We mould and assemble floor-care appliances for several retail labels, which review their supply contracts every year.
They now ask for a round robot that vacuums and mops in one pass and maps the home by lidar.

1. Volume: 100,000 a year over all labels.
2. The rigid body is at most 370 mm across and 110 mm high, to pass between chair legs and under beds.
3. At most 3.5 kg dry, to be carried in one hand.
4. A 6,500 Pa blower, and 3 hours on a charge at a mean draw of 15 W.
5. It carries 0.4 kg of water and dust, which the user takes out, empties and refills without tools.
6. At least 0.25 m/s on hard floor and short carpet. With the mop plate off, it crosses an 18 mm threshold.
7. It must not drive off a stair. It stops when lifted, and feels walls, legs and furniture too low to pass under.
8. It backs into our existing station: two sprung contacts 250 mm apart, 48 mm above the floor, 19 to 24 V, 1.5 A, with a 38 kHz infrared beacon.
9. It takes our existing mop plate, 10 mm thick. Its two clips rise to 30 mm above the floor, 60 to 95 mm either side of the centre line and 145 to 159 mm from the robot's centre, at the rear. It wants water at three points 65 mm apart, 93 mm behind the centre.
10. The user clears hair from the floor brush without tools.
11. Service desks change the battery with one screwdriver, without opening the top.
12. A label may come or go at a yearly review, so its look must change without new tools for the rest.
13. Our line assembles by hand with electric screwdrivers, so keep the kinds of screw few.

The designer's answer:

**What has to fit, and what has to balance**

The mop plate fixes the belly at 10 mm above the floor and claims the rear underside. The user's container should come out at the rear too, above the plate. So 0.4 kg comes and goes behind the wheels, and balance decides the layout.

I put two drive wheels near the middle, 216 mm apart, and one caster at the nose. A second caster at the rear would settle the balance, but it would stand where the mop plate goes. Instead I move the weight forward: the lidar stands over the caster, and the battery just behind it. I estimate the placed parts at 2.5 kg, with their centre 21 mm ahead of the axle. That gives 2.5 × 9.81 × 0.021 = 0.51 N m, or 4.5 N on the caster, whose contact trails 115 mm ahead of the axle. A full container 99 mm behind the axle takes back 0.4 × 9.81 × 0.099 = 0.39 N m, and leaves about 1 N. That is thin, and I return to it below.

The lidar must see over the deck. Raising the whole deck to its height would only hide the beam, so the deck stays at 76 mm and a small turret rises to 97 mm. The body is 333 mm wide and 330 mm long. The side brush's soft bristles reach about 40 mm further, into corners.

**Wheels that climb and drop**

An 18 mm threshold asks for a large tyre. On one of 68 mm, the edge meets the tread 62 degrees from plumb; on one of 50 mm it would be 74 degrees. I take 68 mm, with rubber lugs 2.2 mm high.

Each wheel hangs on an arm 55 mm long that swings 26.5 degrees, a drop of 25 mm. A tension spring pulls a finger above the pivot. It has 0.55 N/mm and is stretched 22 mm, so it pulls 12 N at 35.5 mm, which is 7.7 N at the tyre. The empty body puts about 9 N on each wheel, so the arm rests on its upper stop and the belly keeps its height. At full drop only about 2 N is left, plus the wheel's own weight, so grip is poor there. The finger then presses a microswitch, which reports that the robot is lifted.

A 370-size motor turns at 4,800 rpm, and 0.25 m/s needs 70 rpm at the wheel; with some speed in hand I aim at 85, or 56 to 1. Two spur stages would each need about 7.5 to 1. With 12-tooth pinions that means 90 teeth, and at module 0.8 a gear of 72 mm, larger than the tyre. Four stages give 27/13 × 37/12 × 41/12 × 31/12 = 56.5 and fit in an arm 15.6 mm thick. The wheel turns at 85 rpm, or 0.30 m/s. If carpet drags with a tenth of the 31 N loaded weight, I need 3 N; two wheels at 0.1 N m give 5.9 N. At the 0.4 N m peak the last mesh carries 0.4 / 0.0124 = 32 N, about 25 MPa at the tooth root, which the acetal pinion (yield near 60 MPa) and its nylon wheel (near 40 when damp) stand in a short jam. The axle runs in a bronze bush, with the tyre's middle only 5.6 mm from the bush's, and its tail runs in the gear lid.

The motor sits on the arm's pivot. Its leads therefore twist a little and are not dragged through 25 mm.

**A roller that rests on the floor**

A roller fixed in the chassis would carry the robot on carpet and unload the tyres. Mine floats with its housing on two pivots 36 mm ahead of it, from 0.9 mm down to 4 mm up. Its motor rides along. Belt and gears give 40/12 × 24/12 = 6.7 to 1, so 8,700 rpm becomes 1,300. The rated 0.05 N m takes 6.8 W of the motor's 12 W. A soft rubber duct joins the moving throat to the bin, whose front is an arc about the float axis, so the lips slide on it without opening.

The roller carries 81 tufts in blind holes 5 mm deep. Those holes point all round, and a mould would need as many pins pulling outward. So the core is an extruded ABS tube, faced, bored and drilled in an indexing jig. The blades are then moulded over it in one shot that runs through feed holes from the bore. For cleaning, two tabs release the guard and the roller lifts out.

**Air, dust and water in one box**

One smoked PC bin holds dust in the middle and water on both sides, so there is one thing to pull out, and the user sees both levels. Separate boxes would need two latches and another pair of walls. The pump sits in the bin, so no water joint opens when it comes out; the pump's current crosses by two spring contacts. The tank's lid and its two floor covers are welded on by ultrasonic ridges moulded into them. Three outlets lie 65 mm apart, where the mop plate wants them.

Air passes bin, mesh, foam and pleated filter, then a duct to the bought 40 W blower, which stands beside the battery. Four 18650 cells of 3.5 Ah give 14.4 × 3.5 = 50 Wh.

**Touch and edges**

The bumper spans 195 degrees, slides 4 mm and swings on two posts; levers dip flags into light barriers. It rises to the deck's height, 76 mm. At 68 mm it would leave 8 mm of fixed rim above it, which could meet the edge of a low cupboard unfelt. So the shell's rim stands about 5 mm back from it at the front, behind its travel. Crumbs may gather in that gap; to be tested. The turret's hood slides 2.5 mm onto a switch. Three cliff sensors look down at the nose and 76 degrees to each side. The front one sees an edge 39 mm before the caster's contact reaches it, which is 0.13 s at full speed.

**Making and building it**

At 100,000 a year nearly every plastic piece earns an injection mould. The chassis is ABS with a 2.8 mm skin and 2 mm walls; shell and bumper are PC-ABS for knocks; gear cases are PA6-GF30, to hold the gear centres. Most flanks have 0.6 to 1 degree of draft, and where mould halves shut on each other they lean 3.5 degrees. Axles and caster stems are cold headed, charging contacts stamped, foams die cut, and tyres moulded over their hubs. The label's look sits on a separate top plate with four screws.

Wherever a screw goes into our own mouldings, it is a thread-forming one, 2.6 × 8. M2.5 screws go only into the wheel and roller motors and the side brush's shaft.

Wheel modules go in from below, then housing, blower, bumper and boards from above. Leads to the rear run over the wheel wells. Those to the shell have loops, so they are plugged in with the shell held 120 mm up. Eight screws from below close it. The battery comes out through a hatch with four screws. A wheel module needs the shell off, because its spring hooks on above the well; I accept that.

**Check against the brief**

- Size: met, 333 mm across and 97 mm high.
- Mass: met at 2.8 kg with cables and board components, to be weighed.
- Suction: met by the blower's rating; what reaches the floor is to be tested.
- Running time: met at 15 W, 14.4 × 3.5 / 15 = 3.36 h, until the pack has lost a tenth of its capacity. Cheaper cells of 3.2 Ah in the same size would give 3.07 h, and miss the 3 hours after a loss of 3 %. At full power the blower alone empties the pack in 1.26 h.
- Payload: 0.4 kg is carried on a level floor, but with 1 N on the caster, by estimated weights. The balance has to be worked out again from weighed parts, and the tank's volume, not shown yet, as well. A mop plate that hung 140 g at 96 mm behind the axle would lift the nose, so its cloth must rest on the floor; to be tested. The dust room is about 108 × 71 × 40 mm, 0.3 L, which means frequent emptying.
- Emptying and filling without tools: met, by a thumb latch on the bin, a hinged lid over filter and dust, and a pull plug for the water.
- Speed: met, 0.30 m/s; carpet to be tested.
- Threshold: missed on paper with a full bin, to be tested with an empty one. The nose clears 18.2 mm, and tolerances and soft tyres can use up those 0.2 mm, so the bumper's strip must rise. The caster's 24 mm roller cannot roll up such an edge, so its domed fork must slide over it. With a full bin a tyre carries about 15 N, and lifting it takes 15 × 0.034 × sin 62° = 0.45 N m, against a peak of 0.4. The lugs must bite as well. The wheel drive must peak at 0.6 N m, since the weight is only estimated, and its motor and gears have to be checked for that. Two wheels at 0.45 N m also tip up a nose that only 0.51 − 0.39 = 0.12 N m holds down, until the tail rests on the floor, so the climb is to be tested with a full bin too.
- Stairs: forward to be tested; missed in reverse, since no sensor looks down at the rear. A cliff sensor must go into each rear corner of the chassis, clear of the mop plate, and stop the wheels in reverse; its exact place has to be worked out.
- Lifting: met, by the drop switches.
- Touch: met ahead at walls and legs, where the bumper yields to 1.8 N at 43 mm, 0.08 N m, and 0.12 holds the nose down. Missed at low furniture with a full bin; in reverse to be tested. The turret's springs press with 3.9 N, which 89 mm up make 0.35 N m, and the bumper's make 0.14 at its top edge. Both tip up the nose, so softer springs must go in. The rear has no bumper, so there a jump in the wheel motors' current counts as a touch. Carpet asks 1.5 × 0.034 = 0.05 N m of each wheel. Against a wall, a tyre that carries 9 N, with a friction of 0.5, takes 9 × 0.5 × 0.034 = 0.15 N m before it slips. That is three times as much, but it has to be told apart on carpet too.
- Station: contacts at 250 mm and 48 mm, met, with a charger for 19 to 24 V. Two receivers look back for the beacon; docking is to be tested.
- Mop plate: belly height and outlets met, and the pockets leave the clips 1 mm all round. Their walls have no catch, so how the clips hold has to be worked out on the plate.
- Hair: met at the roller; the small side brush comes off only with a screwdriver.
- Battery, label's look and screws: met, by the hatch, the top plate and three kinds of screw.
- Volume: the processes suit 100,000 a year; line rate to be tested.

The model that follows has no rear cliff sensors yet, its wheel drive still peaks at 0.4 N m, the bumper's strip still hangs at 18.2 mm, and turret and bumper have the stiff springs. All four hold up its release, the cliff sensors above all.

design.py (build123d, millimetres) builds the pieces and their assembly, and ends with product, the parts list, where each made piece names the folder of its shop programs. Its other words: bodies: what moves as one, the first standing still; joins: how the copies of a body hold; joints: a tree, each at 0 in the pose drawn; after: joints that move first; stops: copies that meet at the end of a range; couples: gears, screws, belts and cables; followers: pushed along until they touch; rolls: how it runs on the floor; springs: their two ends; cables: drawn only; order: each copy with the way it comes from, and how far; show: about six seconds of the product at work; along: threaded on before the wire is fixed; bends: pressed aside as the other moves; in_place: wound, tied or threaded where it sits; limbs: a latch, tab or flap that bends as part of its piece; yearly: how many are made in a year; spec: the ratings, loads, sizes and flows of such a product; turn: leaves its place by turning; drives: what moves each axis; tools: tool points with their payload. Part 1 of 5:

FILE: design.py
"""Round robot vacuum and mop with lidar. It stands on its wheels, nose toward -y, its left side toward +x."""
from functools import cache
from math import acos, asin, atan2, cos, degrees, hypot, pi, radians, sin, sqrt, tan

from build123d import *


ADD, CUT, KEEP = Mode.ADD, Mode.SUBTRACT, Mode.INTERSECT
SIDES = (1, -1)  # left, right


def bearing_at(radius, angle):
    """The point at that radius, so many degrees from the nose toward the left."""
    return radius * sin(radians(angle)), -radius * cos(radians(angle))


def step(point, length, angle):
    return point[0] + length * cos(radians(angle)), point[1] + length * sin(radians(angle))


def both(*points):
    return [(s * x, y) for x, y in points for s in SIDES]


# ---- Moulding and screws
WALL, SKIN, RIB = 2.0, 2.8, 1.6
DRAFT, TALL = 1.0, 0.6  # degrees on short and on tall faces
SHUT_OFF = 3.5  # degrees where the mould's halves shut on each other
COVE, RIB_COVE, SINK = WALL / 2, 0.6, 0.03  # radii in inside corners: between walls, and at the roots of ribs; a root's radius runs out that far under the floor
LEAD_IN = 0.4  # chamfer on bores and spigots
RIDGE_W, RIDGE_H, RIDGE_FLANK, TRAP_W, TRAP_DEPTH = 0.75, 0.35, 30, 1.2, 0.2  # energy director of an ultrasonic weld, and its flash trap
PILOT, CLEAR, BOSS, SPOT, PILOT_DEPTH = 2.0, 2.9, 5.4, 5.4, 7.2  # for 2.6 x 8 thread-forming screws

# ---- Belly, rim and shell
BELLY, RIM_Z, SKIRT_Z, TOP = 10, 20, 29.5, 76
FLAT_R, CONE_R, RAMP_R, RAMP_END = 135, 157.5, 101.5, (146.2, 19.4)
RIM_R, REAR_R, SHELL_R, STEP_A = 154, 161, 163.5, 101.5
FRONT_WALL_R, FRONT_WALL_TOP = (151, 153.6), 71
DECK, PLATE_Z, PLATE_R, LIP_R = 71.3, 73.8, 150, 157.5
BRUSH, DISH_Z, DISH_FLAT, DISH_BEND, DISH_A, DISC_D = (-100, -90), 20.4, 13, 20, 38, 25
TOWERS, TOWER_TOP, TOWER_D, TOWER_BORE = both((66, -113.2), (147, 7.8), (120.3, 92.3)) + [(-73.7, -19.2), (91.4, -17.4)], 54, 10.4, 7
PLATE_SCREWS, PLATE_SEAT = both((92, -108), (122, 66)), 66.5
CUP_TOP, CUP_D = 4.4, 8.6  # screw cups of the hatch and the wheel covers, above the belly
HATCH_X, HATCH_Y, HATCH_R = (-69, 15.2), (-95.1, -14.7), 97
SCOOP_AT, SCOOP_R = (0, -107.6), 16.2  # eases the rear edge of the caster's well
HATCH_SCREWS = [(-38.4, -84.8), (8.2, -84.8), (-56, -21.2), (2.2, -21.2)]
PACK, PACK_AT, PACK_SOCKET, BAY_ROOF = (69, 37, 37), (-26, -54.5, 13.3), (9, 22.5, 18), 50.4
PANEL_T, PANEL_PEGS, PEG_D = 1.2, [(33, -123), (52, -135)], 3
SPEAKER, SPEAKER_D, SPEAKER_Z, SOUND_D = (-44.3, -99.5), 20, 19, 10
CLIFF_R, CLIFF_A, CLIFF, CLIFF_TOP = 150.2, (0, 76, -76), (25, 9), 27
VENT_Y, VENT_Z, SWITCH_AT = (48, 82), range(42, 64, 5), (-150, 50, 55)
CONTACT_A, CONTACT_Z, CONTACT_R, CONTACT, CONTACT_FOOT, STRIP_T = 130, 48, 162.9, (14, 16, 2.55), 3, 0.5
RECEIVER, RECEIVER_Z, RECEIVER_SLOT = (129, 77.5), (61, 64.5, 65.5), (90, 107)  # rear beacon receivers: screw; foot, lens and seat; their slots in the skirt
RECEIVER_SLOT_R = 160  # the slots end just inside the skirt
FLOOR_RIBS = [((-96, -15.5), (96, -15.5), 36), ((-81, -46), (-62.5, -46), 48), ((-12, -75), (-12, -97), 34), ((38, -69.5), (24, -110), 20), ((63, -42), (81, -42), 26)] + [  # ends and top
    ((s * x0, y0), (s * x1, y1), z) for s in SIDES for x0, y0, x1, y1, z in ((110, 43, 110, 81, 40), (122.5, 38, 147.5, 60.5, 34), (97.3, 61.6, 136, 82, 34), (69.3, -116.3, 84, -127, 28))]
KEY_Y, KEY_D, BUTTON_Z = -14, 11, 64.2
KEYS, BUTTON_SCREWS = both((9, KEY_Y)), both((22, KEY_Y))

# ---- Bumper
BUMPER_A, BUMPER_R, BUMPER_Z, BUMPER_TRAVEL = 97.7, (162, 165), (22.2, TOP), 4
WINDOW_A, WINDOW_R, WINDOW_Z, WINDOW_LAP = 89, 166.5, 43, 3
STRIP_R, STRIP_Z, STRIP_STEP, STRIP_SEAT = (152.6, 164.4), (18.2, 20.4), 158.2, 21
BUMPER_STOPS, BUMPER_STOP_Z = (50, 64), BUMPER_Z[0] + 0.2
BUMPER_YAW, TAB_X, TAB_Y, TAB_Z = 1.4, 148.5, (-16, -6), RIM_Z + SKIN + 0.1  # a knock on the flank swings it about the far post
STRIP_SCREWS = both(*[bearing_at(161.3, a) for a in (10, 31, 56.5, 86)])
GUIDE, GUIDE_W, GUIDE_Z, GUIDE_END = (37, -139), 11, (31, 34), -132
LEVER, LEVER_Z, LEVER_TIP, LEVER_FLAG, LEVER_SPRING_X, LEVER_SPRING = (64, -129), (30, 36), 3, 11.1, 52, 14  # the flag breaks the beam after 0.8
BARRIER_SCREW, BARRIER_Z = (37.7, -110.6), 27.6
WALL_SENSOR_A, WALL_SENSOR_Z = -73, 59

# ---- Caster
CASTER, WELL_D, WELL_ROOF, SOCKET_TOP = (0, -119.7), 49, 35, 46
FORK_R, TRAIL, ROLL_D, ROLL_W, FORK_ROOF, STEM_D = 23.2, 9, 24, 23.6, 25, 4
JAW_SEAT, JAW_END, JAW_FLARE = 3.96, 16.1, 25  # the fork's seats for the roller's pin, and the slope of their mouths
BEAD_GAP, BEAD_DROP, BEAD_END = 3.8, 0.9, 13.9  # short beads keep the pin in: the gap between them, their foot under the pin's axis, their outer end

# ---- Drive wheels. An arm is drawn about its pivot: x rearward, y up, z outward from its inner face.
TRACK, AXLE_Y, TYRE_D, TYRE_W, LUGS, LUG_H, HUB_D = 216, 4, 68, 17.4, 20, 2.2, 58
ARM_X, ARM_WALL, ARM_DEPTH, ARM_W, DROP = 117.7, 1.8, 13.8, 15.6, 26.5
TRAIN = [(0.5, 13, 27, 12), (0.5, 12, 37, 4), (0.6, 12, 41, 0), (0.8, 12, 31, -3)]  # module, pinion, wheel, slope of the stage
SHIFT, BACKLASH = 0.3, 0.2  # in modules
SHAFTS = [(0, 0)]
for _module, _small, _large, _slope in TRAIN:
    SHAFTS.append(step(SHAFTS[-1], _module * (_small + _large) / 2, _slope))
PIVOT = (AXLE_Y - SHAFTS[4][0], TYRE_D / 2 - SHAFTS[4][1])  # y, z
HUB_Z, GEAR_PLAY, PIN_D, PIN_Z = ((2.25, 13), (3.2, 13.35), (2.25, 13)), 0.15, 2, 0.8  # hubs of the three cluster gears
LID_SCREWS = [(14.8, 14.4), (25.8, -11.7), (39.8, 19), (SHAFTS[4][0], SHAFTS[4][1] - 16.6)]
MOTOR_A = 150
MOTOR_370, WHEEL_MOTOR_SCREWS = (24.4, 30.8), [step((0, 0), s * 8.5, MOTOR_A) for s in SIDES]  # can and screw pitch of the 370 size
SLEEVE_D, SLEEVE_L, SADDLE_X, TRUNNION_D, TRUNNION_L = 28.4, 18.7, (100, 103), 6, 2.7
FINGER_T, FINGER_H, HOOK_H, HOOK_X, ANCHOR_Y = 3.6, 38, 35.5, 130, 17
ARM_ROOF = PIVOT[1] + LID_SCREWS[2][1] + BOSS / 2 + 0.1
ARM_DECK = ARM_ROOF + WALL
WELL_X, WELL_Y = (82, 97, 116.7, 121.5, 137.8), (-66.7, -44.2, -35.1, 25, 41.8)
COVER_X, COVER_Y, COVER_SCREWS = 70.8, (-67.5, -21.7), [(77.6, -61.2), (91.4, -26.5), (138.6, -56.6)]
HOOK, HOOK_TOP = (-0.6, HOOK_H), HOOK_X - ARM_X + 0.7
DROP_SWITCH, SWITCH_BODY, DROP_PRESS, LEAD_HOLE = (118, -30.6), (12.8, 6.5, 5.8), 2, (86.4, -51)


def finger_y(z):
    """Where the back of an arm's finger stands at height z when the wheel has dropped."""
    return PIVOT[0] + FINGER_T / 2 / cos(radians(DROP)) + (z - PIVOT[1]) * tan(radians(DROP))


# ---- Roller. Its drive is drawn about the motor: x toward the roller, z outward from the case's inner face.
ROLLER, ROLLER_R, CORE_D, CORE_X = (32.3, 20), 19.9, 19, (-72.2, 70)
TUFTS, TUFT_PITCH, TUFT_TWIST, TUFT_LEAD, TUFT_D, ROWS = 13, 4.85, 8, 31, (2.8, 4.2), 3
TUFT_DEPTH, CORE_BORE, DOG_D, DOG_R, DOG_L = 5, 6, 2.4, 5.2, 2.2  # the core is a thick tube, to anchor the tufts
BLADE_A, BLADE_T, BLADE_APEX, BLADE_SWEEP, BLADE_FEED = 35, 1.2, 3, 0.135, 2
BLADES = {"long": (69.5, (12, 36.5, 60.5)), "short": (22, (17,))}  # half length, feed holes
GUARD_X, GUARD_Y, GUARD_Z, GUARD_TOP = 86.5, (5.5, 66.3), 4, 12
MOUTH_X, MOUTH_Y, LATCH_X, HOOK_XS, CATCH_Z = (-73.6, 70.8), (12.3, 49), (-50.6, 43.6), (-71.6, 69), 21
BRIDGE_Y, BRIDGE_Z, LATCH_NECK, TAB_FOOT = (60.95, 62.3), (10.5, 12.5), 10, 4.6  # the guard's latches
PILES, PILE, PILE_Y, LIP_PEGS, LIP_Y = (-79.9, 78.4), (5.2, 37.8, 1.5), 39.4, range(-61, 60, 30), 51.4
CHAMBER_R, CHAMBER_X, THROAT_X, THROAT_Z = 21.5, (-74.6, 76), 42.5, (25.5, 41)
FLOAT_AXIS, FLOAT, FLOAT_X, FLOAT_PIN, CAP_PITCH = (-3.5, 18), (-1.5, 6.5), (-28, 56), 4.4, 5.4
CASE_X, CASE_JOINT, CASE_W, CASE_A = -80.4, 8.6, 14.2, -42.7
BELT_CENTRES, PULLEYS, BELT_PITCH, BELT_Z, FINAL = 25.45, (12, 40), 2, (7.5, 11.5), (0.8, 12, 24)  # GT2 belt of 106 mm
DRIVE_SPAN = BELT_CENTRES + FINAL[0] * (FINAL[1] + FINAL[2]) / 2
ROLLER_MOTOR = step(ROLLER, -DRIVE_SPAN, CASE_A)
MOTOR_385, ROLLER_MOTOR_SCREWS = (27.7, 38), [(-8, 0), (8, 0)]  # can and screw pitch of the 385 size
BELT_TAKE_UP = 0.5  # the motor slides so far each way, to tension the belt
CASE_EARS, CASE_FEET, FOOT_L, SQUARE = [(-15.8, 0), (21, 18.2), (34.5, -16.4)], [(11, 18), (6.4, -17.9)], 3.8, 4.1
GUSSET_L, GUSSET_FOOT, GUSSET_TOP = 15, 36, 53  # behind the housing's upper ear, up to the screw's head


def on_case(point):
    """y and z of a point of the roller's drive case."""
    return step(step(ROLLER_MOTOR, point[0], CASE_A), point[1], CASE_A - 90)


# ---- Side brush
BRUSH_R, BRUSH_A, BRUSH_HUB, BRUSH_HUB_Z, BRUSH_PEG_R, BRISTLE_SLOPE = 72.6, -86, 23.4, (13.4, 19.9), 8.2, 13
GEARMOTOR_Z, GEARMOTOR_SCREWS, GEARMOTOR_LOBE = 31, [(-116, -77), (-79, -77), (-90, -116)], (-84, -97)

# ---- Bin and tank
BIN_Y, BIN_X, BIN_FLARE, BIN_NOSE, BIN_TOP, BIN_R, WING_Y = 67.5, 95.2, 0.085, 24, 68.8, 163.3, 114.4
SHELF_Z, SLOPE_FOOT, PARTITION = 51, 22, 55  # the top reaches forward over the roller
INLET_X, INLET_Z, OUTLET_X, OUTLET_Z = 40, (26, 41), (21, 51), (54.5, 65)
DUST_Z, SEAM_R, SEAM_Y = 31.5, 133.6, 130.4  # half height of the dust room; seam of the floor
CHANNEL_W, CHANNEL_Y, CHANNEL_X, OUTLETS, FEED, SUMP = 6.2, (92.7, 104.7), 69, (-65, 0, 65), (77, 98), (77, 79)
SUMP_X, SUMP_Y, PORTS, FLOOR_COVER_T = 88, (69.8, 84.7), both((61, 77.5)), 1.2
PUMP_BAY, PUMP_Z, PAD_Y, PAD_Z, FILL = (68.5, 104), 32, 88.5, 60, (-76, 98)
THRUST_PAD = (0.55, 4, 12)  # on the bin's right flank, against the push of the pump's spring pins: height, flat and length
LATCH_W, LATCH_Y, LATCH_Z, LATCH_TRAVEL, RUNNER_Y, RUNNER_TOP = 25.5, 141.5, 30.5, 2.5, (152, 154), 54
RETAINER_SCREWS, RETAINER_TOP, LATCH_SPRING_Y, LATCH_SHELF = both((30.5, 144.6)), LATCH_Z - LATCH_TRAVEL, 145.5, 48
LATCH_HOOK, PASSAGE_Z = 2.5, LATCH_SHELF + 2.3  # over that roof of the latch's well, a passage joins the two halves of the tank
HATCHWAY, HATCHWAY_AT, FOAM_T, GASKET_W = (108.4, 83.8), (0, 97.6), 3, 3.5  # the opening over the dust, in which the filter frame seals
LID_HINGE, HINGE_X, KNUCKLE, PAN_Z, PAN_FOOT = (47.5, 68.5), 38, (4.6, 6), BIN_TOP - 0.7 * FOAM_T, 43
FILTER, FILTER_Y, FRAME, FRAME_Z, FRAME_FLANGE, FLAP_Y = (100, 64, 7), 103.4, (103.4, 78.8), SHELF_Z + WALL, 1.3, 64.6


def bin_side(y):
    return BIN_X + BIN_FLARE * (y - BIN_Y)


PAD_X = bin_side(PAD_Y) - 0.1


FACE_R = hypot(BIN_Y - FLOAT_AXIS[0], SLOPE_FOOT - FLOAT_AXIS[1])


def bin_face(z, by=0):
    """y of the bin's front at height z: an arc about the float axis, on which the dust duct slides."""
    return FLOAT_AXIS[0] + sqrt((FACE_R + by) ** 2 - (z - FLOAT_AXIS[1]) ** 2)


# ---- Blower, lidar and boards
BLOWER, SCROLL_D, SCROLL_Z, CAN_D, CAN_Z, SEAT_D, EYE_D = (42, -48), 64, (29, 49), 36, 15, 41, 28
NOZZLE_Y, EXHAUST_X, EXHAUST_Y = (-86, -70), (76.5, 109), (-98, WELL_Y[0] - WALL)
DUCT_Z, DUCT_TOP, DUCT_Y, DUCT_SCREWS = 51.1, 67.2, BIN_NOSE - 2, [((6, -42), 58), ((88, -41), 63.5)]
LIDAR, LIDAR_Z, LIDAR_SEAT, HEAD_D, HEAD_TOP, LASER_Z = (0, -102), (62.6, 71), 65.5, 54, 93.5, 84.5  # over the caster, against the weight of the full bin
LIDAR_SCREWS = both((17, LIDAR[1] - 28.5), (17, LIDAR[1] + 28.5))
HOOD_D, HOOD_Z, HOOD_TRAVEL, PILLAR_X, PILLAR_D, SPIGOT_D = 82, (89, 97), 2.5, 33.5, 6.2, 4.6
PILLARS = both((PILLAR_X, LIDAR[1] - 14), (PILLAR_X, LIDAR[1] + 14))
YOKE_Z, YOKE_END, YOKE_FOOT, HOOD_SPRING_Z = (DECK - 0.2 - WALL, DECK - 0.2), LIDAR[1] + 19, 65.8, 68.4
TURRET_SWITCH = (44.5, LIDAR[1] - 13)
BOARD_T, MAIN_Z, FRONT_Z = 1.6, 55, 42
MAIN_OUTLINE = [(-54, -138), (54, -138), (58, -134), (58, -76), (-14, -76), (-14, -26), (-58, -26), (-58, -134)]
MAIN_SCREWS, MAIN_PROPS = both((17, -132)) + [(-50, -30.5)], both((56, -92)) + [(-16, -76)]
SOCKET_IN = 6.5  # pin row of a side-entry socket (JST PH and EH, Molex Micro-Latch), from the board's edge
SOCKETS = {name: (*step(edge, -SOCKET_IN, way), way) for way, row in (  # x, y and the way that each one opens
    (0, {"pump": (58, -80.5), "left contact": (58, -87.6), "left wheel": (58, -97.6), "left drop": (58, -107.6), "left receiver": (58, -115.8), "left cliff": (58, -125), "battery": (-14, -42.5), "lidar": (-14, -56)}),
    (180, {"right receiver": (-58, -49.5), "right contact": (-58, -58.5), "switch": (-58, -67.5), "right cliff": (-58, -77), "right drop": (-58, -85), "right wheel": (-58, -95), "brush": (-58, -106.1),
           "speaker": (-58, -120), "wall": (-58, -128.5)}),
    (90, {"blower": (3, -76), "buttons": (-21.5, -26), "roller": (-35, -26), "turret": (40, -114)}),
    (270, {"right barrier": (-32, -138), "front cliff": (-6, -138), "front": (6, -138), "left barrier": (32, -138)})) for name, edge in row.items()}
FRONT_SIZE, FRONT_AT, FRONT_SCREWS = (56, 16), (0, -143.5), both((23.5, -141))
BUTTON_SIZE, CLIFF_BOARD = (54, 26), (24, 8)


# ================================================================ Sketches and features
def faces_of(sketches):
    return [f for s in sketches for f in faces_of(s)] if isinstance(sketches, (list, tuple)) else list(sketches.faces())


def outline(*corners):
    """A polygon; a corner (x, y, r) is rounded."""
    points, ends, edges = [Vector(*c[:2]) for c in corners], [], []
    for k, (corner, here) in enumerate(zip(corners, points)):
        if len(corner) > 2 and corner[2]:
            back, on = (points[k - 1] - here).normalized(), (points[(k + 1) % len(points)] - here).normalized()
            half = acos(back.dot(on)) / 2
            ends.append((here + back * (corner[2] / tan(half)), here + on * (corner[2] / tan(half))))
            edges.append(Edge.make_three_point_arc(ends[-1][0], here + (back + on).normalized() * (corner[2] / sin(half) - corner[2]), ends[-1][1]))
        else:
            ends.append((here, here))
    return closed(edges + [Edge.make_line(a[1], b[0]) for a, b in zip(ends, ends[1:] + ends[:1]) if (a[1] - b[0]).length > 1e-6])


def closed(edges):
    face = Face(Wire(edges))
    return face if face.normal_at().Z > 0 else -face


def rect(x0, x1, y0, y1, r=0):
    return outline((x0, y0, r), (x1, y0, r), (x1, y1, r), (x0, y1, r))


def patch(at, width, length, r=0):
    return rect(at[0] - width / 2, at[0] + width / 2, at[1] - length / 2, at[1] + length / 2, r)


def disc(d, at=(0, 0)):
    return Face(Wire.make_circle(d / 2, Plane((*at, 0))))


def discs(d, points):
    return [disc(d, p) for p in points]


def hull(*circles):
    """The outline of a band drawn round circles (x, y, r), listed anticlockwise."""
    pairs = list(zip(circles, circles[1:] + circles[:1]))
    out = [degrees(atan2(b[1] - a[1], b[0] - a[0]) - acos((a[2] - b[2]) / hypot(b[0] - a[0], b[1] - a[1]))) for a, b in pairs]
    edges = []
    for k, (a, b) in enumerate(pairs):
        turn = (out[k] - out[k - 1]) % 360
        edges += [Edge.make_three_point_arc(*[step(a, a[2], out[k - 1] + turn * f) for f in (0, 0.5, 1)]), Edge.make_line(step(a, a[2], out[k]), step(b, b[2], out[k]))]
    return closed(edges)


def slot(a, b, width):
    return hull((*a, width / 2), (*b, width / 2))


def buttress(root, angle, reach, width=1.4):
    """A rib that stands out from a wall at that point, with its roots rounded into the wall."""
    half, r = width / 2, RIB_COVE + 0.4
    side = [(-1, half + r + 0.3), (-0.1, half + r + 0.3), (-0.1, half, r), (reach, half, 0.4)]
    return turned_by(outline(*side, *[(c[0], -c[1], *c[2:]) for c in side[::-1]]), angle).moved(Pos(*root, 0))


def sector(r0, r1, a0, a1):
    """Part of a ring between two bearings from the nose."""
    arcs = [Edge.make_three_point_arc(*[bearing_at(r, a) for a in (a0, (a0 + a1) / 2, a1)]) for r in (r0, r1)]
    return closed(arcs + [Edge.make_line(bearing_at(r0, a), bearing_at(r1, a)) for a in (a0, a1)])


def grown(sketch, by):
    return closed(sketch.faces()[0].outer_wire().offset_2d(by, kind=Kind.INTERSECTION).edges())


def eased(sketch, radius, way=0):
    """A sketch with its inside (1), its outside (-1) or all of its corners rounded."""
    faces = []
    for face in faces_of(sketch):
        edges = face.outer_wire().order_edges()
        turns = [(b @ 0, (a % 1).cross(b % 0).dot(face.normal_at())) for a, b in zip(edges, edges[1:] + edges[:1])]
        sharp = [v for v in face.vertices() for at, turn in turns if (Vector(v) - at).length < 1e-4 and abs(turn) > 0.02 and way * turn <= 0]
        faces.append(face.fillet_2d(radius, sharp) if sharp else face)
    return faces


def turned_by(sketch, angle):
    return sketch.rotate(Axis.Z, angle)


def pair(shapes):
    """Sketches or solids of the left side, with their mirror images."""
    shapes = shapes if isinstance(shapes, list) else [shapes]
    return shapes + [s.mirror(Plane.YZ) for s in shapes]


def prism(sketches, z0, z1, taper=DRAFT, on=Plane.XY, true_at=None):
    """Extrusions from z0 to z1 that narrow toward z1 by the taper (widen, if it is negative); they have the sketch's size at z0, or at true_at."""
    way, solids = Vector(0, 0, 1 if z1 > z0 else -1), []
    for face in faces_of(sketches):
        with BuildPart() as feature:
            extrude(face.moved(Pos(0, 0, z0)), abs(z1 - z0), dir=way)
            if taper:
                flanks = [f for f in feature.faces() if abs(f.normal_at().Z) < 0.5]
                draft(flanks, Plane((0, 0, z0 if true_at is None else true_at), z_dir=way), taper)
        solids.append(feature.part.solid().moved(Location(on)))
    return solids


def pad(*args, **words):
    add(prism(*args, **words))


def pocket(*args, **words):
    add(prism(*args, **words), mode=CUT)


def lathe(profile, a0=None, a1=None, at=(0, 0)):
    """A profile in radius and height, revolved all round or between two bearings from the nose."""
    with BuildPart() as feature:
        revolve((outline(*profile) if isinstance(profile, list) else profile).moved(Location(Plane.XZ)), Axis.Z, 360 if a0 is None else a1 - a0)
    return feature.part.solid().rotate(Axis.Z, 0 if a0 is None else a0 - 90).moved(Pos(*at, 0))


def shared(solids, *bounds):
    """What lies both in any of the solids and in all of the bounds."""
    with BuildPart() as feature:
        add(solids)
        for bound in bounds:
            add(bound, mode=KEEP)
    return feature.part


def less(solids, *cutters):
    with BuildPart() as feature:
        add(solids)
        for cutter in cutters:
            add(cutter, mode=CUT)
    return feature.part


def mirrored(part, about=Plane.YZ):
    with BuildPart() as other:
        add(part)
        mirror(about=about, mode=Mode.REPLACE)
    return other.part


def facing(angle):
    """The upright plane through the robot's axis that looks outward at that bearing."""
    return Plane((0, 0, 0), x_dir=(*bearing_at(1, angle + 90), 0), z_dir=(*bearing_at(1, angle), 0))


ALONG_X = Plane.YZ  # sketches in y and z, extruded along x
ALONG_NOSE = Plane.XZ  # sketches in x and z, extruded toward the nose


def bosses(points, top, foot, d=BOSS):
    return prism(discs(d, points), top, foot, -TALL)


def pilots(points, mouth, bottom):
    """Cored holes for the screws; deep ones taper, and have their size 4 below the mouth."""
    return prism(discs(PILOT, points), mouth, bottom, TALL * (abs(bottom - mouth) > 8), true_at=mouth + (4 if bottom > mouth else -4))


def seat_bore(d, bottom, mouth, at=(0, 0)):
    """A cored bore for a press fit: straight over its last 5.5, opening from there toward its mouth."""
    knee = bottom + (5.5 if mouth > bottom else -5.5)
    return prism(disc(d, at), bottom, knee, 0) + prism(disc(d, at), knee, mouth, -DRAFT)


def pin_seats(points):
    """Hexagons whose flats grip a pin, and yield where a round hole would crack."""
    return [outline(*[step(p, (PIN_D - 0.04) / sqrt(3), 60 * k) for k in range(6)]) for p in points]


def lead_in(d, mouth, way, points=((0, 0),), size=LEAD_IN):
    """Chamfers the mouths of bores that run from there along z, up (1) or down (-1)."""
    end = mouth + way * (size + 0.2)
    add([lathe([(0, mouth), (d / 2 + size, mouth), (d / 2 - 0.2, end), (0, end)], at=p) for p in points], mode=CUT)


def spigot_end(d, tip, way, size=LEAD_IN):
    """Chamfers a spigot on the z axis that points up (1) or down (-1)."""
    add(lathe([(d / 2 - size, tip), (d / 2 + 0.3, tip), (d / 2 + 0.3, tip - way * (size + 0.3))]), mode=CUT)


def corners(part, way=1):
    """The edges of a solid's sharp inside (1) or outside (-1) corners."""
    sides = {}
    for face in part.faces():
        for edge in face.edges():
            sides.setdefault(edge, []).append(face)
    return ShapeList(edge for edge, faces in sides.items() if len(faces) == 2 for a, b in [[face.normal_at(edge @ 0.5) for face in faces]] if a.dot(b) < 0.6 and way * b.cross(a).dot(edge % 0.5) > 0)


def blend(body, radius, where=lambda box: True, way=1):
    """Rounds the sharp inside (1) or outside (-1) corners of a body that is being built, or those whose bounding box passes the test."""
    fillet([edge for edge in corners(body.part, way) if where(edge.bounding_box())], radius)


def rounded(solids, radius, where=lambda box: True, way=-1):
    """Solids with their outside corners rounded; what is cut with them has round inside corners."""
    done = []
    for solid in solids if isinstance(solids, list) else solids.solids():
        with BuildPart() as feature:
            add(solid)
            blend(feature, radius, where, way)
        done.append(feature.part.solid())
    return done


def level(*heights):
    """The test for edges that lie flat at one of those heights."""
    return lambda box: box.size.Z < 0.01 and any(abs(box.min.Z - z) < 0.01 for z in heights)


def upright(box):
    """The test for edges that run up a wall."""
    return box.size.Z > 2 * hypot(box.size.X, box.size.Y)


def energy_director(way, *seams):
    """The ridge by which a piece is welded on, upward (1) or downward (-1). It is drawn as moulded, into its mate, and melts into the trap that it stands in.
    Each seam: its band as a function of the half width, its height and its plane."""
    for band, z, plane in seams:
        pocket(band(TRAP_W / 2), z, z - way * TRAP_DEPTH, 0, plane)
    for band, z, plane in seams:
        pad(band(RIDGE_W / 2), z - way * TRAP_DEPTH, z + way * RIDGE_H, RIDGE_FLANK, plane)


def gear_outline(module, teeth, shift):
    """Involute teeth of 20 degrees, the first one on +x."""
    pitch = module * teeth / 2
    base, tip, root = pitch * cos(radians(20)), pitch + module * (1 + shift), pitch - module * (1.25 - shift)
    involute = lambda r: tan(acos(base / r)) - acos(base / r)
    half = lambda r: degrees((pi / 2 + 2 * shift * tan(radians(20)) - BACKLASH / 2) / teeth + involute(pitch) - involute(max(r, base)))
    start, edges = max(base, root), []
    for k in range(teeth):
        at = lambda r, side, k=k: step((0, 0), r, 360 * k / teeth + side * half(r))
        edges += [Edge.make_three_point_arc(*[at(r, side) for r in (start, 0.6 * start + 0.4 * tip, tip)]) for side in SIDES]
        edges += [Edge.make_line(at(root, side), at(start, side)) for side in SIDES if start > root]
        edges += [Edge.make_line(at(tip, -1), at(tip, 1)), Edge.make_line(at(root, 1), at(root, -1, k + 1))]
    return closed(edges)


def meshing(angle, teeth, mate_teeth, toward):
    """The angle of a gear that meshes with one standing at that angle, and lies from it in that direction."""
    return toward + 180 + ((toward - angle) * teeth + 180) / mate_teeth


# ================================================================ Chassis and the covers of its underside
RAMP_A, RAMP_RUN = degrees(atan2(-BRUSH[0], -BRUSH[1])), (RAMP_END[0] - RAMP_R) / (RAMP_END[1] - BELLY)


def ahead_of_step(low, high, lift=0):
    """What lies ahead of the step from the front rim to the skirt. The mould's halves shut on each other there, so it leans"""
    return prism(sector(FLAT_R + 3, 250, -STEP_A, STEP_A), low, high, -SHUT_OFF, true_at=SKIRT_Z - lift)


def dishes():
    bend = (DISH_FLAT + DISH_BEND * tan(radians(DISH_A / 2)), DISH_Z)
    return [lathe([(0, DISH_Z), (*bend, DISH_BEND), (bend[0] + (DISH_Z - BELLY + 1) / tan(radians(DISH_A)), BELLY - 1), (0, BELLY - 1)], at=p) for p in both(BRUSH)]


def cone_r(z):
    return FLAT_R + (CONE_R - FLAT_R) * (z - BELLY) / (SKIRT_Z - BELLY)


@cache
def belly(lift):
    """All that lies above the underside, raised by lift: flat belly, cone, front rim, nose ramp and the two brush dishes."""
    with BuildPart() as body:
        add(lathe([(0, BELLY), (FLAT_R, BELLY), (CONE_R, SKIRT_Z), (260, SKIRT_Z), (260, 120), (0, 120)]))
        add(ahead_of_step(RIM_Z, 40, lift))
        add([lathe([(RAMP_R - RAMP_RUN, BELLY - 1), (RAMP_END[0], BELLY - 1), RAMP_END], -RAMP_A, RAMP_A)] + dishes(), mode=CUT)
    return body.part.moved(Pos(0, 0, lift))


@cache
def ground():
    """All that lies under the underside, with the nose ramp run on to the rim."""
    top = RAMP_R + RAMP_RUN * (RIM_Z - BELLY)
    with BuildPart() as body:
        add(lathe([(0, -2), (170, -2), (170, SKIRT_Z), (CONE_R, SKIRT_Z), (FLAT_R, BELLY), (0, BELLY)]).rotate(Axis.Z, 80))
        pocket(sector(FLAT_R, 180, -STEP_A - 1, STEP_A + 1), RIM_Z, 40, 0)
        add(lathe([(RAMP_R, BELLY), (top, BELLY), (top, 30), (RAMP_R, 30)], -RAMP_A, RAMP_A), mode=CUT)
        add([lathe([(RAMP_R, BELLY), (top, BELLY), (top, RIM_Z)], -RAMP_A, RAMP_A)] + dishes())
    return body.part


def bowl(lift, rim=SKIRT_Z):
    """All that lies above the belly's flat and cone, raised by lift, with their creases rounded."""
    return lathe([(0, BELLY + lift), (FLAT_R, BELLY + lift, 4), (cone_r(rim), rim + lift, 2), (260, rim + lift), (260, 120), (0, 120)]).rotate(Axis.Z, -90)


def layer(sketch, low, high):
    """A layer that follows the underside, between two lifts."""
    return less(shared(prism(sketch, 0, 60, 0), belly(low)), belly(high))


def cliff_plan(angle, by=0):
    reach = (CLIFF[0] - CLIFF[1]) / 2
    return turned_by(slot((-reach, -CLIFF_R), (reach, -CLIFF_R), CLIFF[1] + 2 * by), angle)


def well_plan(by=0):
    """The left wheel's well: motor, arm and tyre."""
    x, y, r = WELL_X, WELL_Y, 3 + by
    return outline((x[0] - by, y[0] - by, r), (134.3 + by, y[0] - by, r), (134.3 + by, -55.4 - by), (136.4 + by, -55.4 - by), (136.4 + by, y[1] - by), (x[4] + by, y[1] - by), (x[4] + by, y[3] + by, r),
                   (x[3] + by, y[3] + by, 3 - by), (x[3] + by, y[4] + by, r), (x[1] - by, y[4] + by, r + 2), (x[1] - by, y[2] - 1.3 + by), (x[0] - by, y[2] - 1.3 + by, r))


def cover_plan(by=0):
    x, y = COVER_X - by, (COVER_Y[0] - by, COVER_Y[1] + by)
    return outline((x, y[0], 7 + by), (160, y[0]), (160, WELL_Y[1] + 3 * by), (WELL_X[2] + 3 * by, WELL_Y[1] + 3 * by), (WELL_X[2] + 3 * by, WELL_Y[2] + 3 * by, 2),
                   (WELL_X[1] + 3 * by, WELL_Y[2] + 3 * by, 2), (WELL_X[1] + 3 * by, y[1]), (x, y[1], 10 + by))


def hatch_plan(by=0):
    return (rect(HATCH_X[0] - by, HATCH_X[1] + by, HATCH_Y[0] - by, HATCH_Y[1] + by, 2 + by) & (disc(2 * (HATCH_R + by)) + rect(-5, 30, -110, 0))).face()


def scoop():
    return lathe([(0, BELLY - 1), (SCOOP_R + 3, BELLY - 1), (SCOOP_R - 3.9, BELLY + 1.3), (0, BELLY + 1.3)], at=SCOOP_AT)


def panel_plan(by=0):
    return (outline((59 + by, -106.2 + by, 7 + by), (26.6 - by, -106.2 + by, 7 + by), (26.6 - by, -126, 20), (13.4 - by, -150), (59 + by, -150)) & disc(2 * (145.2 + by))).face()


def battery_plan(by=0):
    x, y = PACK_AT[0] + PACK[0] / 2 + 1.2 + by, PACK_AT[1] - PACK[1] / 2 - 0.9 - by
    back, other = 2 * PACK_AT[1] - y, 2 * PACK_AT[0] - x
    return outline((other, y, 1.5 + by), (x, y, 1.5 + by), (x, back + 8, 1.5 + by), (-30 - by, back + 8, 1.5 + by), (-30 - by, back, 3.5 - by), (other, back, 1.5 + by))


def well_room():
    """The left wheel's well from below, with its vault and the slot for the arm's trunnion."""
    x, y = WELL_X, WELL_Y
    plan = outline((x[0], y[0], 3), (134.3, y[0], 3), (134.3, y[1], 1), (x[4], y[1], 1.7), (x[4], y[3], 3), (x[3], y[3], 3), (x[3], y[4], 3), (x[1], y[4], 5), (x[1], y[2] - 1.3, 1), (x[0], y[2] - 1.3, 3))
    with BuildPart() as room:
        add(rounded(prism(plan, BELLY - 1, ARM_ROOF, TALL), COVE, level(ARM_ROOF)))
        pocket(rect(*SADDLE_X, y[0] - 0.5, y[2] - 0.2), ARM_ROOF + 0.5, PIVOT[1])  # saddle of the motor's sleeve
        blend(room, RIB_COVE, lambda box: box.max.Z > PIVOT[1] + 1, -1)
        pad(disc(SLEEVE_D - 0.05, PIVOT), SADDLE_X[0] - 2, SADDLE_X[1] + 2, 0, ALONG_X)
    return [room.part.solid()] + prism(rect(130, 136.4, -55.4, y[1] + 3), BELLY - 1, ARM_ROOF, TALL) + rounded(tyre_cap(), COVE, lambda box: box.size.Z > 5)


def tyre_cap(by=0):
    """The vault over the left tyre."""
    return shared(prism(disc(TYRE_D + 2.4 + 2 * by, (AXLE_Y, TYRE_D / 2)), 90, 125, 0, ALONG_X), prism(rect(WELL_X[1] + 1 - by, ARM_X + 0.6 + by, -40, 45), ARM_ROOF - 1 + by, 80))


def skid(by=0):
    plan = outline((105.6 + by, 80 + by, 2 - by / 2), (115.2 - by, 80 + by, 2 - by / 2), (117.4 - by, 105), (112 - by, WING_Y - 0.6 - 1.5 * by), (103.4 + by, WING_Y - 0.6 - 1.5 * by, 2 - by / 2))
    return shared(prism(plan, 33, 5, true_at=20), prism(outline((70, BELLY + by + 0.3), (82, BELLY + by + 0.3), (120, 21 + by), (120, 40), (70, 40)), 95, 125, 0, ALONG_X))


def cradle():
    """The hollow in the belly in which the foot of the roller's drive case lies."""
    return prism(slot(ROLLER, (ROLLER[0], ROLLER[1] - 1), 25.6), CASE_X - CASE_W - 0.3, -GUARD_X + 1, 0, ALONG_X)


def cover_beds(lift, taper=TALL, true_at=BELLY):
    return [less(prism(plan, 5, 40, taper, true_at=true_at), belly(lift)).solid() for plan in pair([cover_plan(0.3) - cliff_plan(CLIFF_A[1], 1.1)])]


FINGER_SLOT = rect(ARM_X - 0.8, ARM_X + ARM_W + 0.4, PIVOT[0] - 9, finger_y(ARM_DECK))
BATTERY_LEAD, CLIFF_LEAD = (-3, -31.9), (-4.6, 1.6 - CLIFF_R)
DROP_PEGS = [(DROP_SWITCH[0] + s * 3.25, DROP_SWITCH[1] + 1.6) for s in SIDES]
CAP_SCREWS = [(x, FLOAT_AXIS[0] + s * CAP_PITCH) for x in FLOAT_X for s in SIDES]
DROP_REACH = DROP_SWITCH[1] - finger_y(ARM_DECK + 3.5) + DROP_PRESS  # from the middle of a microswitch to the tip of its plunger
ANCHOR_Z, LEDGE, CLIFF_BARBS, CLIFF_BARB_Z = PIVOT[1] + HOOK_H - 0.6, CUP_TOP + 2.2, (-6, 6), 5.2
BARB_SILL = RIM_Z + CLIFF_BARB_Z - 0.05


def bumper_stops():
    return pair([rect(x - RIB / 2, x + RIB / 2, -170, -100) & disc(2 * BUMPER_R[0], (0, BUMPER_TRAVEL)) - disc(2 * FRONT_WALL_R[0] + 2) for x in BUMPER_STOPS])


def side_stops():
    """The tab at the struck end of the bumper meets one at full swing."""
    x = TAB_X * cos(radians(BUMPER_YAW)) - (TAB_Y[1] - GUIDE[1]) * sin(radians(BUMPER_YAW))
    return pair(rect(x - RIB, x, TAB_Y[0], TAB_Y[1] + 5.5))


def cliff_pockets():
    return prism([cliff_plan(a) for a in CLIFF_A], BELLY - 1, CLIFF_TOP + 1.1, TALL, true_at=RIM_Z + 1)


def barb_windows():
    """Their sills carry the barbs of the cliff windows."""
    return prism([turned_by(patch((x, -CLIFF_R - 5.5), 3.6, 2.8), a) for a in CLIFF_A for x in CLIFF_BARBS], CLIFF_TOP + 4, BARB_SILL, TALL)


def roots(solids, radius, lift=SKIN):
    """The rounded roots of what stands on the floor. They run out just within the floor and within the tapered flanks."""
    with BuildPart() as feet:
        add(ground().moved(Pos(0, 0, lift - SINK)))
        add([solid.moved(Pos(0, 0, -SINK / tan(radians(TALL)))) for solid in solids])
        fillet(sorted(feet.edges(Select.NEW), key=lambda edge: tuple(edge @ 0.4)), radius)
        boxes = [solid.bounding_box() for solid in solids]
        add(prism(Sketch() + [rect(box.min.X - 2, box.max.X + 2, box.min.Y - 2, box.max.Y + 2) for box in boxes], 0, 80, 0), mode=KEEP)
        add(belly(lift - 1), mode=KEEP)
    return feet.part

def make_chassis():
    sunk, floor = BELLY - 1, BELLY + SKIN
    bay = outline(*[(s * (bin_side(y) + 0.1), y, r) for s, y, r in ((1, BIN_Y - 0.6, 0), (1, WING_Y - 0.4, COVE))], (170, WING_Y - 0.4), (170, 175), (-170, 175), (-170, WING_Y - 0.4),
                  *[(-bin_side(y) - 0.1, y, r) for y, r in ((WING_Y - 0.4, COVE), (BIN_Y - 0.6, 0))])
    bay_wall = outline((BIN_X + 0.6, WELL_Y[4] - 3), (BIN_X + 3.2, WELL_Y[4] - 3), (BIN_X + 3.2, BIN_Y + 3, 20), (bin_side(WING_Y) + 2.9, WING_Y - 3.2, COVE), (115, WING_Y - 3.2), (111.6, WING_Y + 1),
                       (bin_side(WING_Y) - 1, WING_Y + 1), (BIN_X - 1, BIN_Y), (BIN_X + 0.6, BIN_Y))
    ledges = [hatch_plan(2.2)] + pair([rect(COVER_X - 2.2, 160, COVER_Y[0] - 2.2, COVER_Y[1] + 2.2, 8) & disc(2 * RIM_R - 1) - rect(WELL_X[1] + 1, 170, WELL_Y[1] + 2, 0)])
    with BuildPart() as front_wall:  # behind the bumper, open at the nose for its arms and the sensors
        pad(sector(*FRONT_WALL_R, -STEP_A, STEP_A), RIM_Z, FRONT_WALL_TOP, TALL)
        r, z = FRONT_WALL_R[0] + 0.07, RIM_Z + SKIN - SINK
        add(lathe([(r - 1.2, z - 1), (r - 1.2, z), (r, z, COVE), (r + 0.02, z + 1.2), (r + 1, z + 1.2), (r + 1, z - 1)], 0.5 - STEP_A, STEP_A - 0.5))
        pocket(rect(-GUIDE[0] - GUIDE_W / 2 - 0.8, GUIDE[0] + GUIDE_W / 2 + 0.8, -160, -135), 80, CLIFF_TOP + 2.6, TALL, true_at=GUIDE_Z[0])
        pocket(pair(sector(145, 160, 61.5, 69)), RIM_Z - 1, 80, -TALL)  # the corners of the wheel wells stand in its place
        pocket(pair(rect(145, 160, TAB_Y[0] - 3.5, TAB_Y[1] + 5.5)), RIM_Z - 1, 80, -TALL)  # the bumper's tabs slide through on the rim
        pocket(turned_by(patch((0, -152), 12.4, 12), WALL_SENSOR_A), 80, WALL_SENSOR_Z, TALL, true_at=WALL_SENSOR_Z)
    # all that stands on the floor
    wells, bay_walls = prism(pair(well_plan(WALL)), sunk, ARM_DECK, TALL), prism(pair(bay_wall), sunk, BIN_TOP - 0.1, TALL)
    battery, caster = prism(battery_plan(WALL), sunk, BAY_ROOF + WALL, TALL), prism(disc(WELL_D + 2 * WALL, CASTER), sunk, WELL_ROOF + WALL)
    square_on = lambda p, to: disc(TOWER_D, p) + rect(p[0], to, p[1] - TOWER_D / 2, p[1] + TOWER_D / 2)  # a tower that joins a wall
    towers = prism(discs(TOWER_D, TOWERS[:2] + TOWERS[4:7]) + pair(square_on(TOWERS[2], FRONT_WALL_R[0] + 1.2)) + [square_on(TOWERS[7], WELL_X[1] - 0.5)], sunk, TOWER_TOP, TALL)
    ribs = [prism(slot(a, b, 1.4), top, sunk, -TALL)[0] for a, b, top in FLOOR_RIBS]
    blower_ring = prism(disc(SEAT_D + 3.2, BLOWER) - disc(SEAT_D, BLOWER), sunk, 22, TALL, true_at=floor)
    speaker_ring = prism(disc(SPEAKER_D + 3.2, SPEAKER) - disc(SPEAKER_D - 3, SPEAKER), SPEAKER_Z + 4, sunk, -DRAFT)
    x0, x1, y0, y1 = *EXHAUST_X, EXHAUST_Y[0], EXHAUST_Y[1] + 1.2
    exhaust = prism(outline((x0 - RIB, y1), (x0 - RIB, y0 - RIB, COVE + RIB), (x1 + RIB, y0 - RIB, COVE + RIB), (x1 + RIB, y1), (x1, y1), (x1, y0, COVE + 0.5), (x0, y0, COVE + 0.5), (x0, y1)), ARM_DECK, sunk, -TALL)
    props = prism([patch(p, 1.4, 7, 0.5) for p in MAIN_PROPS], MAIN_Z, sunk, -TALL)
    with BuildPart() as inside:
        add([front_wall.part] + wells + bay_walls + battery + caster + towers + blower_ring + speaker_ring + exhaust + props + ribs)
        add(prism(bumper_stops(), BUMPER_STOP_Z, GUIDE_Z[1], TALL) + prism(side_stops(), TAB_Z + 3, sunk, -TALL, true_at=TAB_Z))  # take the bumper's knocks
        x, y = MAIN_SCREWS[2]
        pad(disc(CUP_D, (x, y)) + rect(x - CUP_D / 2, x + CUP_D / 2, y - 4, y), sunk, MAIN_Z, TALL, true_at=30)  # on the battery's bay, and hollow from below
        pad([rect(x - 0.7, x + 0.7, y0 - 0.5, y0 + 6) for x in (84, 100)], SCROLL_Z[1], sunk, -TALL)  # ledges for the foam
        add(belly(SKIN / 2), mode=KEEP)
        blend(inside, RIB_COVE, lambda box: upright(box) and box.size.Z > 10)
        pad(rect(x0 - 1, WELL_X[0] + 1, EXHAUST_Y[1] + 0.1, y1), ARM_DECK, sunk, -TALL)
        pad(rect(WELL_X[0] - WALL, WELL_X[0] + 3, EXHAUST_Y[1] + 0.2, WELL_Y[0] + 3), sunk, ARM_DECK, TALL)
        add(bosses(both((HOOK_X, ANCHOR_Y)), ANCHOR_Z, ARM_ROOF + 1, 5.6) + bosses([CASTER], SOCKET_TOP, WELL_ROOF + 1, 7.6) + bosses(MAIN_SCREWS[:2], MAIN_Z, WELL_ROOF + 1)
            + bosses([DUCT_SCREWS[0][0]], DUCT_SCREWS[0][1], BAY_ROOF + 1) + bosses([DUCT_SCREWS[1][0]], DUCT_SCREWS[1][1], ARM_ROOF + 1))
        blend(inside, RIB_COVE, lambda box: level(ARM_DECK, WELL_ROOF + WALL, BAY_ROOF + WALL)(box) and abs(box.size.X - box.size.Y) < 0.1 < box.size.X)
        add(prism(discs(4.6, both((HOOK_X, ANCHOR_Y))), ANCHOR_Z, DECK - 0.2)  # anchors of the springs; the shell keeps their loops on
            + prism([patch(p, 1.4, 8) for p in both((HOOK_X, ANCHOR_Y - 5))], ANCHOR_Z - 3.4, ARM_ROOF + 1, -TALL))
        pad(pair(sector(145, RIM_R - 0.2, STEP_A - 1, STEP_A + 0.7) + sector(145, REAR_R - 0.4, STEP_A + 0.2, STEP_A + 0.9)), 15, 35)
        pad(pair(sector(REAR_R - 2.2, REAR_R - 0.2, STEP_A + 0.5, 135)), SKIRT_Z, 35)  # spigot for the shell's skirts
        add(pair(tyre_cap(1.8)))
        blend(inside, COVE, lambda box: level(ARM_DECK)(box) and box.size.Y > 40 and abs(box.center().X) > ARM_X)
        pad([cliff_plan(a, 1.7) for a in CLIFF_A], RIM_Z - 2, CLIFF_TOP + 3)
        add(bosses(FRONT_SCREWS, FRONT_Z, 15) + bosses(GEARMOTOR_SCREWS, GEARMOTOR_Z, sunk) + bosses(both(BARRIER_SCREW), BARRIER_Z, sunk)
            + bosses(HATCH_SCREWS + both(*COVER_SCREWS[:2]), BELLY + CUP_TOP + 8.5, BELLY + CUP_TOP) + bosses(both(COVER_SCREWS[2]), RIM_Z + CUP_TOP + 8.5, RIM_Z + CUP_TOP)
            + bosses(both(PANEL_PEGS[0]), 21.5, sunk, 6) + bosses(both(PANEL_PEGS[1]), 25.5, sunk, 6) + prism(discs(2.09, both(*DROP_PEGS)), ARM_ROOF + 1, ARM_DECK + 3, 0))
        for point, seat, top in ((GUIDE, GUIDE_Z[0] - 0.1, GUIDE_Z[1] + 0.2), (LEVER, LEVER_Z[0] - 0.1, LEVER_Z[1] + 0.2)):  # posts with ribs for shoulders
            add(bosses(both(point), top, sunk) + prism([patch(p, 9.4, RIB) for p in both(point)], seat, sunk, -DRAFT))
        spring_end = LEVER[1] + 1.5 + LEVER_SPRING
        pad(pair([rect(LEVER_SPRING_X - 4.2, LEVER_SPRING_X + 4.2, spring_end - 4, spring_end + 1.5) - rect(LEVER_SPRING_X - 2.7, LEVER_SPRING_X + 2.7, spring_end - 5, spring_end)]), LEVER_Z[1], sunk, -TALL, true_at=34)
        pad(pair(rect(LEVER_SPRING_X - 0.6, LEVER_SPRING_X + 0.6, spring_end - 3.8, spring_end + 0.5)), LEVER_Z[0] + 0.4, sunk, -TALL)
        add(bosses(CAP_SCREWS, FLOAT_AXIS[1], sunk) + prism([patch((x, FLOAT_AXIS[0]), 3, 2 * CAP_PITCH) for x in FLOAT_X], FLOAT_AXIS[1], sunk, -DRAFT))
        add(belly(SKIN / 2), mode=KEEP)
    with BuildPart() as chassis:
        add(layer(disc(2 * REAR_R), 0, SKIN))
        add(less(ahead_of_step(5, 80), prism(disc(2 * RIM_R), 0, 90, 0)), mode=CUT)
        add([layer(plan, 0.5, LEDGE) for plan in ledges])
        add(inside.part)
        well_backs = prism(pair(eased(well_plan(WALL) & rect(0, 170, WELL_Y[2] + 2, 170), 2)), sunk, ARM_DECK, TALL)
        for solids, radius in ((caster + blower_ring + towers[2:5] + well_backs, COVE), (bay_walls, COVE), (ribs[:3] + ribs[4:5] + ribs[7::4], RIB_COVE), (props + ribs[5::4], RIB_COVE)):
            add(shared(roots(solids, radius), prism(disc(2 * RIM_R - 0.2) + sector(100, REAR_R - 0.3, STEP_A + 2, 358 - STEP_A), 0, 80, 0)))
        for solids, radius in ((battery, COVE), (ribs[:3], RIB_COVE)):
            add(shared(roots(solids, radius, LEDGE), prism(hatch_plan(2), BELLY + LEDGE - 1, BELLY + LEDGE + 2, 0)))
        add(pair(less(skid(), belly(SKIN / 2))) + prism(pair(rect(105.8, 108.4, 81, 94, 1)), 16, BELLY))
        add(pair(skid(2)), mode=CUT)
        pocket(bay, 80, 5, TALL, true_at=BELLY)
        pocket(rect(-GUARD_X - 0.6, GUARD_X + 0.6, GUARD_Y[0] - 0.4, BIN_Y + 3), 5, 20, 0)
        add(cradle(), mode=CUT)
        # wells and recesses from below
        add(pair(well_room()) + rounded(prism(battery_plan(), sunk, BAY_ROOF, TALL), RIB / 2, level(BAY_ROOF)) + rounded(prism(disc(WELL_D, CASTER), sunk, WELL_ROOF), COVE, level(WELL_ROOF))
            + rounded(prism(discs(TOWER_BORE, TOWERS), sunk, TOWER_TOP - WALL, TALL), 0.5, level(TOWER_TOP - WALL)) + cliff_pockets(), mode=CUT)
        add(rounded(prism(hatch_plan(0.3), 5, BELLY + CUP_TOP, TALL, true_at=BELLY), COVE, level(BELLY + CUP_TOP)) + cover_beds(CUP_TOP) + [scoop()], mode=CUT)
        pocket(rect(-8, 8, HATCH_Y[0] - 3, HATCH_Y[0]), 5, BELLY + CUP_TOP, TALL)  # the hatch closes the caster's well here
        add([less(prism(plan, 5, 40, TALL), belly(1.2)) for plan in pair(outline((BIN_X - 1, 71), (bin_side(71) + 0.1, 71), (bin_side(78) + 2, 78), (bin_side(97) + 1.5, 97), (BIN_X - 1, 97)))], mode=CUT)  # lead the mop plate in
        add([less(prism(plan, 5, 40, 0), belly(PANEL_T)) for plan in pair(panel_plan(0.3))], mode=CUT)
        add([lathe([(DISC_D / 2 - 0.6, 19), (DISC_D / 2 + 0.4, 19), (DISC_D / 2 + 0.4, DISH_Z + 0.6), (DISC_D / 2 - 0.6, DISH_Z + 0.6)], at=p) for p in both(BRUSH)], mode=CUT)  # seams of the brush seats
        pocket(pair([sector(147.5, 151.6, 37, 54) - disc(DISC_D + 3, (-BRUSH[0], BRUSH[1]))]), 19, RIM_Z + 0.9, 0)  # relief in the rim beside each dish
        saddle = prism(rect(ARM_X + ARM_W + 0.15, 137, PIVOT[0] - 5, PIVOT[0] + 5), ARM_ROOF + 0.5, PIVOT[1], TALL)  # of the arm's trunnion
        add(pair(less(saddle, prism(disc(TRUNNION_D + 0.25, PIVOT), 130, 136.3, 0, ALONG_X))))
        add(prism(disc(FLOAT_PIN + 0.25, FLOAT_AXIS), FLOAT_X[0] - 5, FLOAT_X[1] + 5, 0, ALONG_X), mode=CUT)
        # openings and holes
        pocket(rect(EXHAUST_X[0] - 4, EXHAUST_X[0] + 2, NOZZLE_Y[0] - 0.3, NOZZLE_Y[1] + 0.3), 60, SCROLL_Z[0] - 0.3, TALL, true_at=SCROLL_Z[0])
        pocket(rect(BIN_X - 2, 104, PAD_Y - 6.2, PAD_Y + 6.2), 75, PAD_Z, TALL, true_at=PAD_Z)
        pocket(disc(SPEAKER_D + 0.3, SPEAKER), SPEAKER_Z + 5, SPEAKER_Z, 0)
        add(barb_windows(), mode=CUT)
        add(prism(pair(FINGER_SLOT) + [patch(p, 6.2, 12.8, 1) for p in both(LEAD_HOLE)], ARM_ROOF - 1, ARM_DECK + 1, 0) + prism(patch(BATTERY_LEAD, 13, 8.2, 1), BAY_ROOF - 1, BAY_ROOF + 3, 0)  # each lead's hole passes its plug
            + prism(disc(STEM_D + 0.15, CASTER), WELL_ROOF - 1, SOCKET_TOP + 1, 0)
            + prism(discs(CLEAR, TOWERS), TOWER_TOP - 3, TOWER_TOP + 1, 0) + prism([turned_by(patch(CLIFF_LEAD, 10, 4.6, 0.6), a) for a in CLIFF_A], CLIFF_TOP, CLIFF_TOP + 4, 0) + prism(disc(10, BRUSH), 19, 24, 0)
            + prism(disc(SOUND_D, SPEAKER) - slot(step(SPEAKER, 6, -45), step(SPEAKER, -6, -45), 1), sunk, 16.5, 0) + prism(discs(2.4, both((148.4, -17.8))), 19, RIM_Z + 1, 0), mode=CUT)
        add(pilots(MAIN_SCREWS[:2], MAIN_Z, WELL_ROOF + WALL) + pilots(MAIN_SCREWS[2:], MAIN_Z, MAIN_Z - PILOT_DEPTH) + prism(disc(5, MAIN_SCREWS[2]), sunk, MAIN_Z - PILOT_DEPTH - 1.4, TALL, true_at=30) + pilots(FRONT_SCREWS, FRONT_Z, 22.5) + [h for p, z in DUCT_SCREWS for h in pilots([p], z, z - 6.6)]
            + pilots(GEARMOTOR_SCREWS, GEARMOTOR_Z, 22.6) + pilots(both((HOOK_X, ANCHOR_Y)), DECK, ARM_DECK) + pilots(both(BARRIER_SCREW), BARRIER_Z, 16) + pilots(CAP_SCREWS, FLOAT_AXIS[1], BELLY + 1.2)
            + pilots(both(GUIDE), GUIDE_Z[1] + 0.2, 21.5) + pilots(both(LEVER), LEVER_Z[1] + 0.2, 21.5) + pilots(HATCH_SCREWS + both(*COVER_SCREWS[:2]), BELLY + CUP_TOP - 0.1, BELLY + CUP_TOP + PILOT_DEPTH)
            + pilots(both(COVER_SCREWS[2]), RIM_Z + CUP_TOP - 0.1, RIM_Z + CUP_TOP + PILOT_DEPTH) + prism(discs(PEG_D + 0.15, both(PANEL_PEGS[0])), sunk, 20.2, 0) + prism(discs(PEG_D + 0.15, both(PANEL_PEGS[1])), sunk, 24.2, 0), mode=CUT)
        lead_in(STEM_D + 0.15, WELL_ROOF, 1, [CASTER])
    return chassis.part


def screw_cups(points, level):
    """Cups that sink the screw heads in a cover whose outside lies at that level."""
    pad(discs(CUP_D, points), level + 1, level + CUP_TOP)
    add(prism(discs(SPOT, points), level - 1, level + CUP_TOP - WALL, 0) + prism(discs(CLEAR, points), level, level + CUP_TOP + 1, 0), mode=CUT)


def make_battery_hatch():
    with BuildPart() as hatch:
        pad(hatch_plan(), BELLY, BELLY + 2.2)
        screw_cups(HATCH_SCREWS, BELLY)
        add(prism(hatch_plan(), BELLY, 20), mode=KEEP)
        pocket(outline((-65.8, -26, 1), (-65.8, -69), (-53, -80.4), (12, -80.4, 1), (12, -26, 1)), BELLY - 1, BELLY + 0.2, 0)  # field for the rating label
        add(scoop(), mode=CUT)
    return hatch.part


def make_left_wheel_cover():
    plan = (cover_plan() & disc(2 * RIM_R)) - cliff_plan(CLIFF_A[1], 1.4)
    with BuildPart() as cover:
        add(layer(plan, 0, 2.2))
        screw_cups(COVER_SCREWS[:2], BELLY)
        screw_cups(COVER_SCREWS[2:], RIM_Z)
        add(belly(CUP_TOP), mode=CUT)
        # lower halves of the arm's two bearings
        ribs = prism(rect(SADDLE_X[0] + 0.4, SADDLE_X[1] - 0.4, WELL_Y[0] + 0.9, WELL_Y[2] - 1.6), PIVOT[1] - 8, BELLY, -DRAFT) + prism(rect(134.2, 135.7, PIVOT[0] - 2.9, PIVOT[0] + 2.9), PIVOT[1] - 1.9, BELLY, -TALL)
        add(less(shared(ribs, belly(1)), prism(disc(SLEEVE_D - 0.05, PIVOT), 95, 110, 0, ALONG_X), prism(disc(TRUNNION_D + 0.25, PIVOT), 130, 140, 0, ALONG_X)))
        add(prism(plan, 0, 60, 0), mode=KEEP)
        blend(cover, RIB_COVE, lambda box: SADDLE_X[0] < box.center().X < SADDLE_X[1] and box.size.X < 4)
    return cover.part


def make_right_wheel_cover():
    return mirrored(make_left_wheel_cover())


def make_left_panel():
    with BuildPart() as panel:
        add(layer(panel_plan(), 0, PANEL_T))
        add(shared(prism(disc(PEG_D, PANEL_PEGS[0]), BELLY, 19.7, 0) + prism(disc(PEG_D, PANEL_PEGS[1]), BELLY, 23.7, 0), belly(0.6)))
    return panel.part


def make_right_panel():
    return mirrored(make_left_panel())


CLIFF_PANE, CLIFF_EYES = 1.2, (-4, 4)  # emitter and receiver


CLIFF_BARB_W = 3.3


def make_cliff_window():
    reach = (CLIFF[0] - CLIFF[1]) / 2
    with BuildPart() as window:
        pad(slot((-reach, 0), (reach, 0), CLIFF[1] - 0.15), 0, CLIFF_TOP - RIM_Z, TALL, true_at=1)
        pad(slot((-7.8, 0), (7.8, 0), 5.5), 0.5, -0.4, 0)  # lenses
        pad(patch((0, 0), 2, 5.9), 0.5, -0.7, 0)
        pocket(slot((-reach, 0), (reach, 0), CLIFF[1] - 2.6), CLIFF_TOP - RIM_Z + 1, CLIFF_PANE, TALL)
        pocket([patch((x, -4), 5.4, 2.2) for x in CLIFF_BARBS], CLIFF_TOP - RIM_Z + 1, CLIFF_PANE, TALL, true_at=CLIFF_PANE)
        for x in CLIFF_BARBS:  # snap arms
            side = outline((-3.15, 1.1), (-4.3, 1.1), (-4.38, CLIFF_BARB_Z), (-4.95, CLIFF_BARB_Z), (-4.94, CLIFF_BARB_Z + 0.4), (-4.2, CLIFF_BARB_Z + 1.6), (-3.3, CLIFF_BARB_Z + 1.6))
            add(shared(prism(side, x - 2, x + 2, 0, ALONG_X), prism(patch((x, -4), CLIFF_BARB_W, 4), 1, 8, SHUT_OFF)))
    return window.part
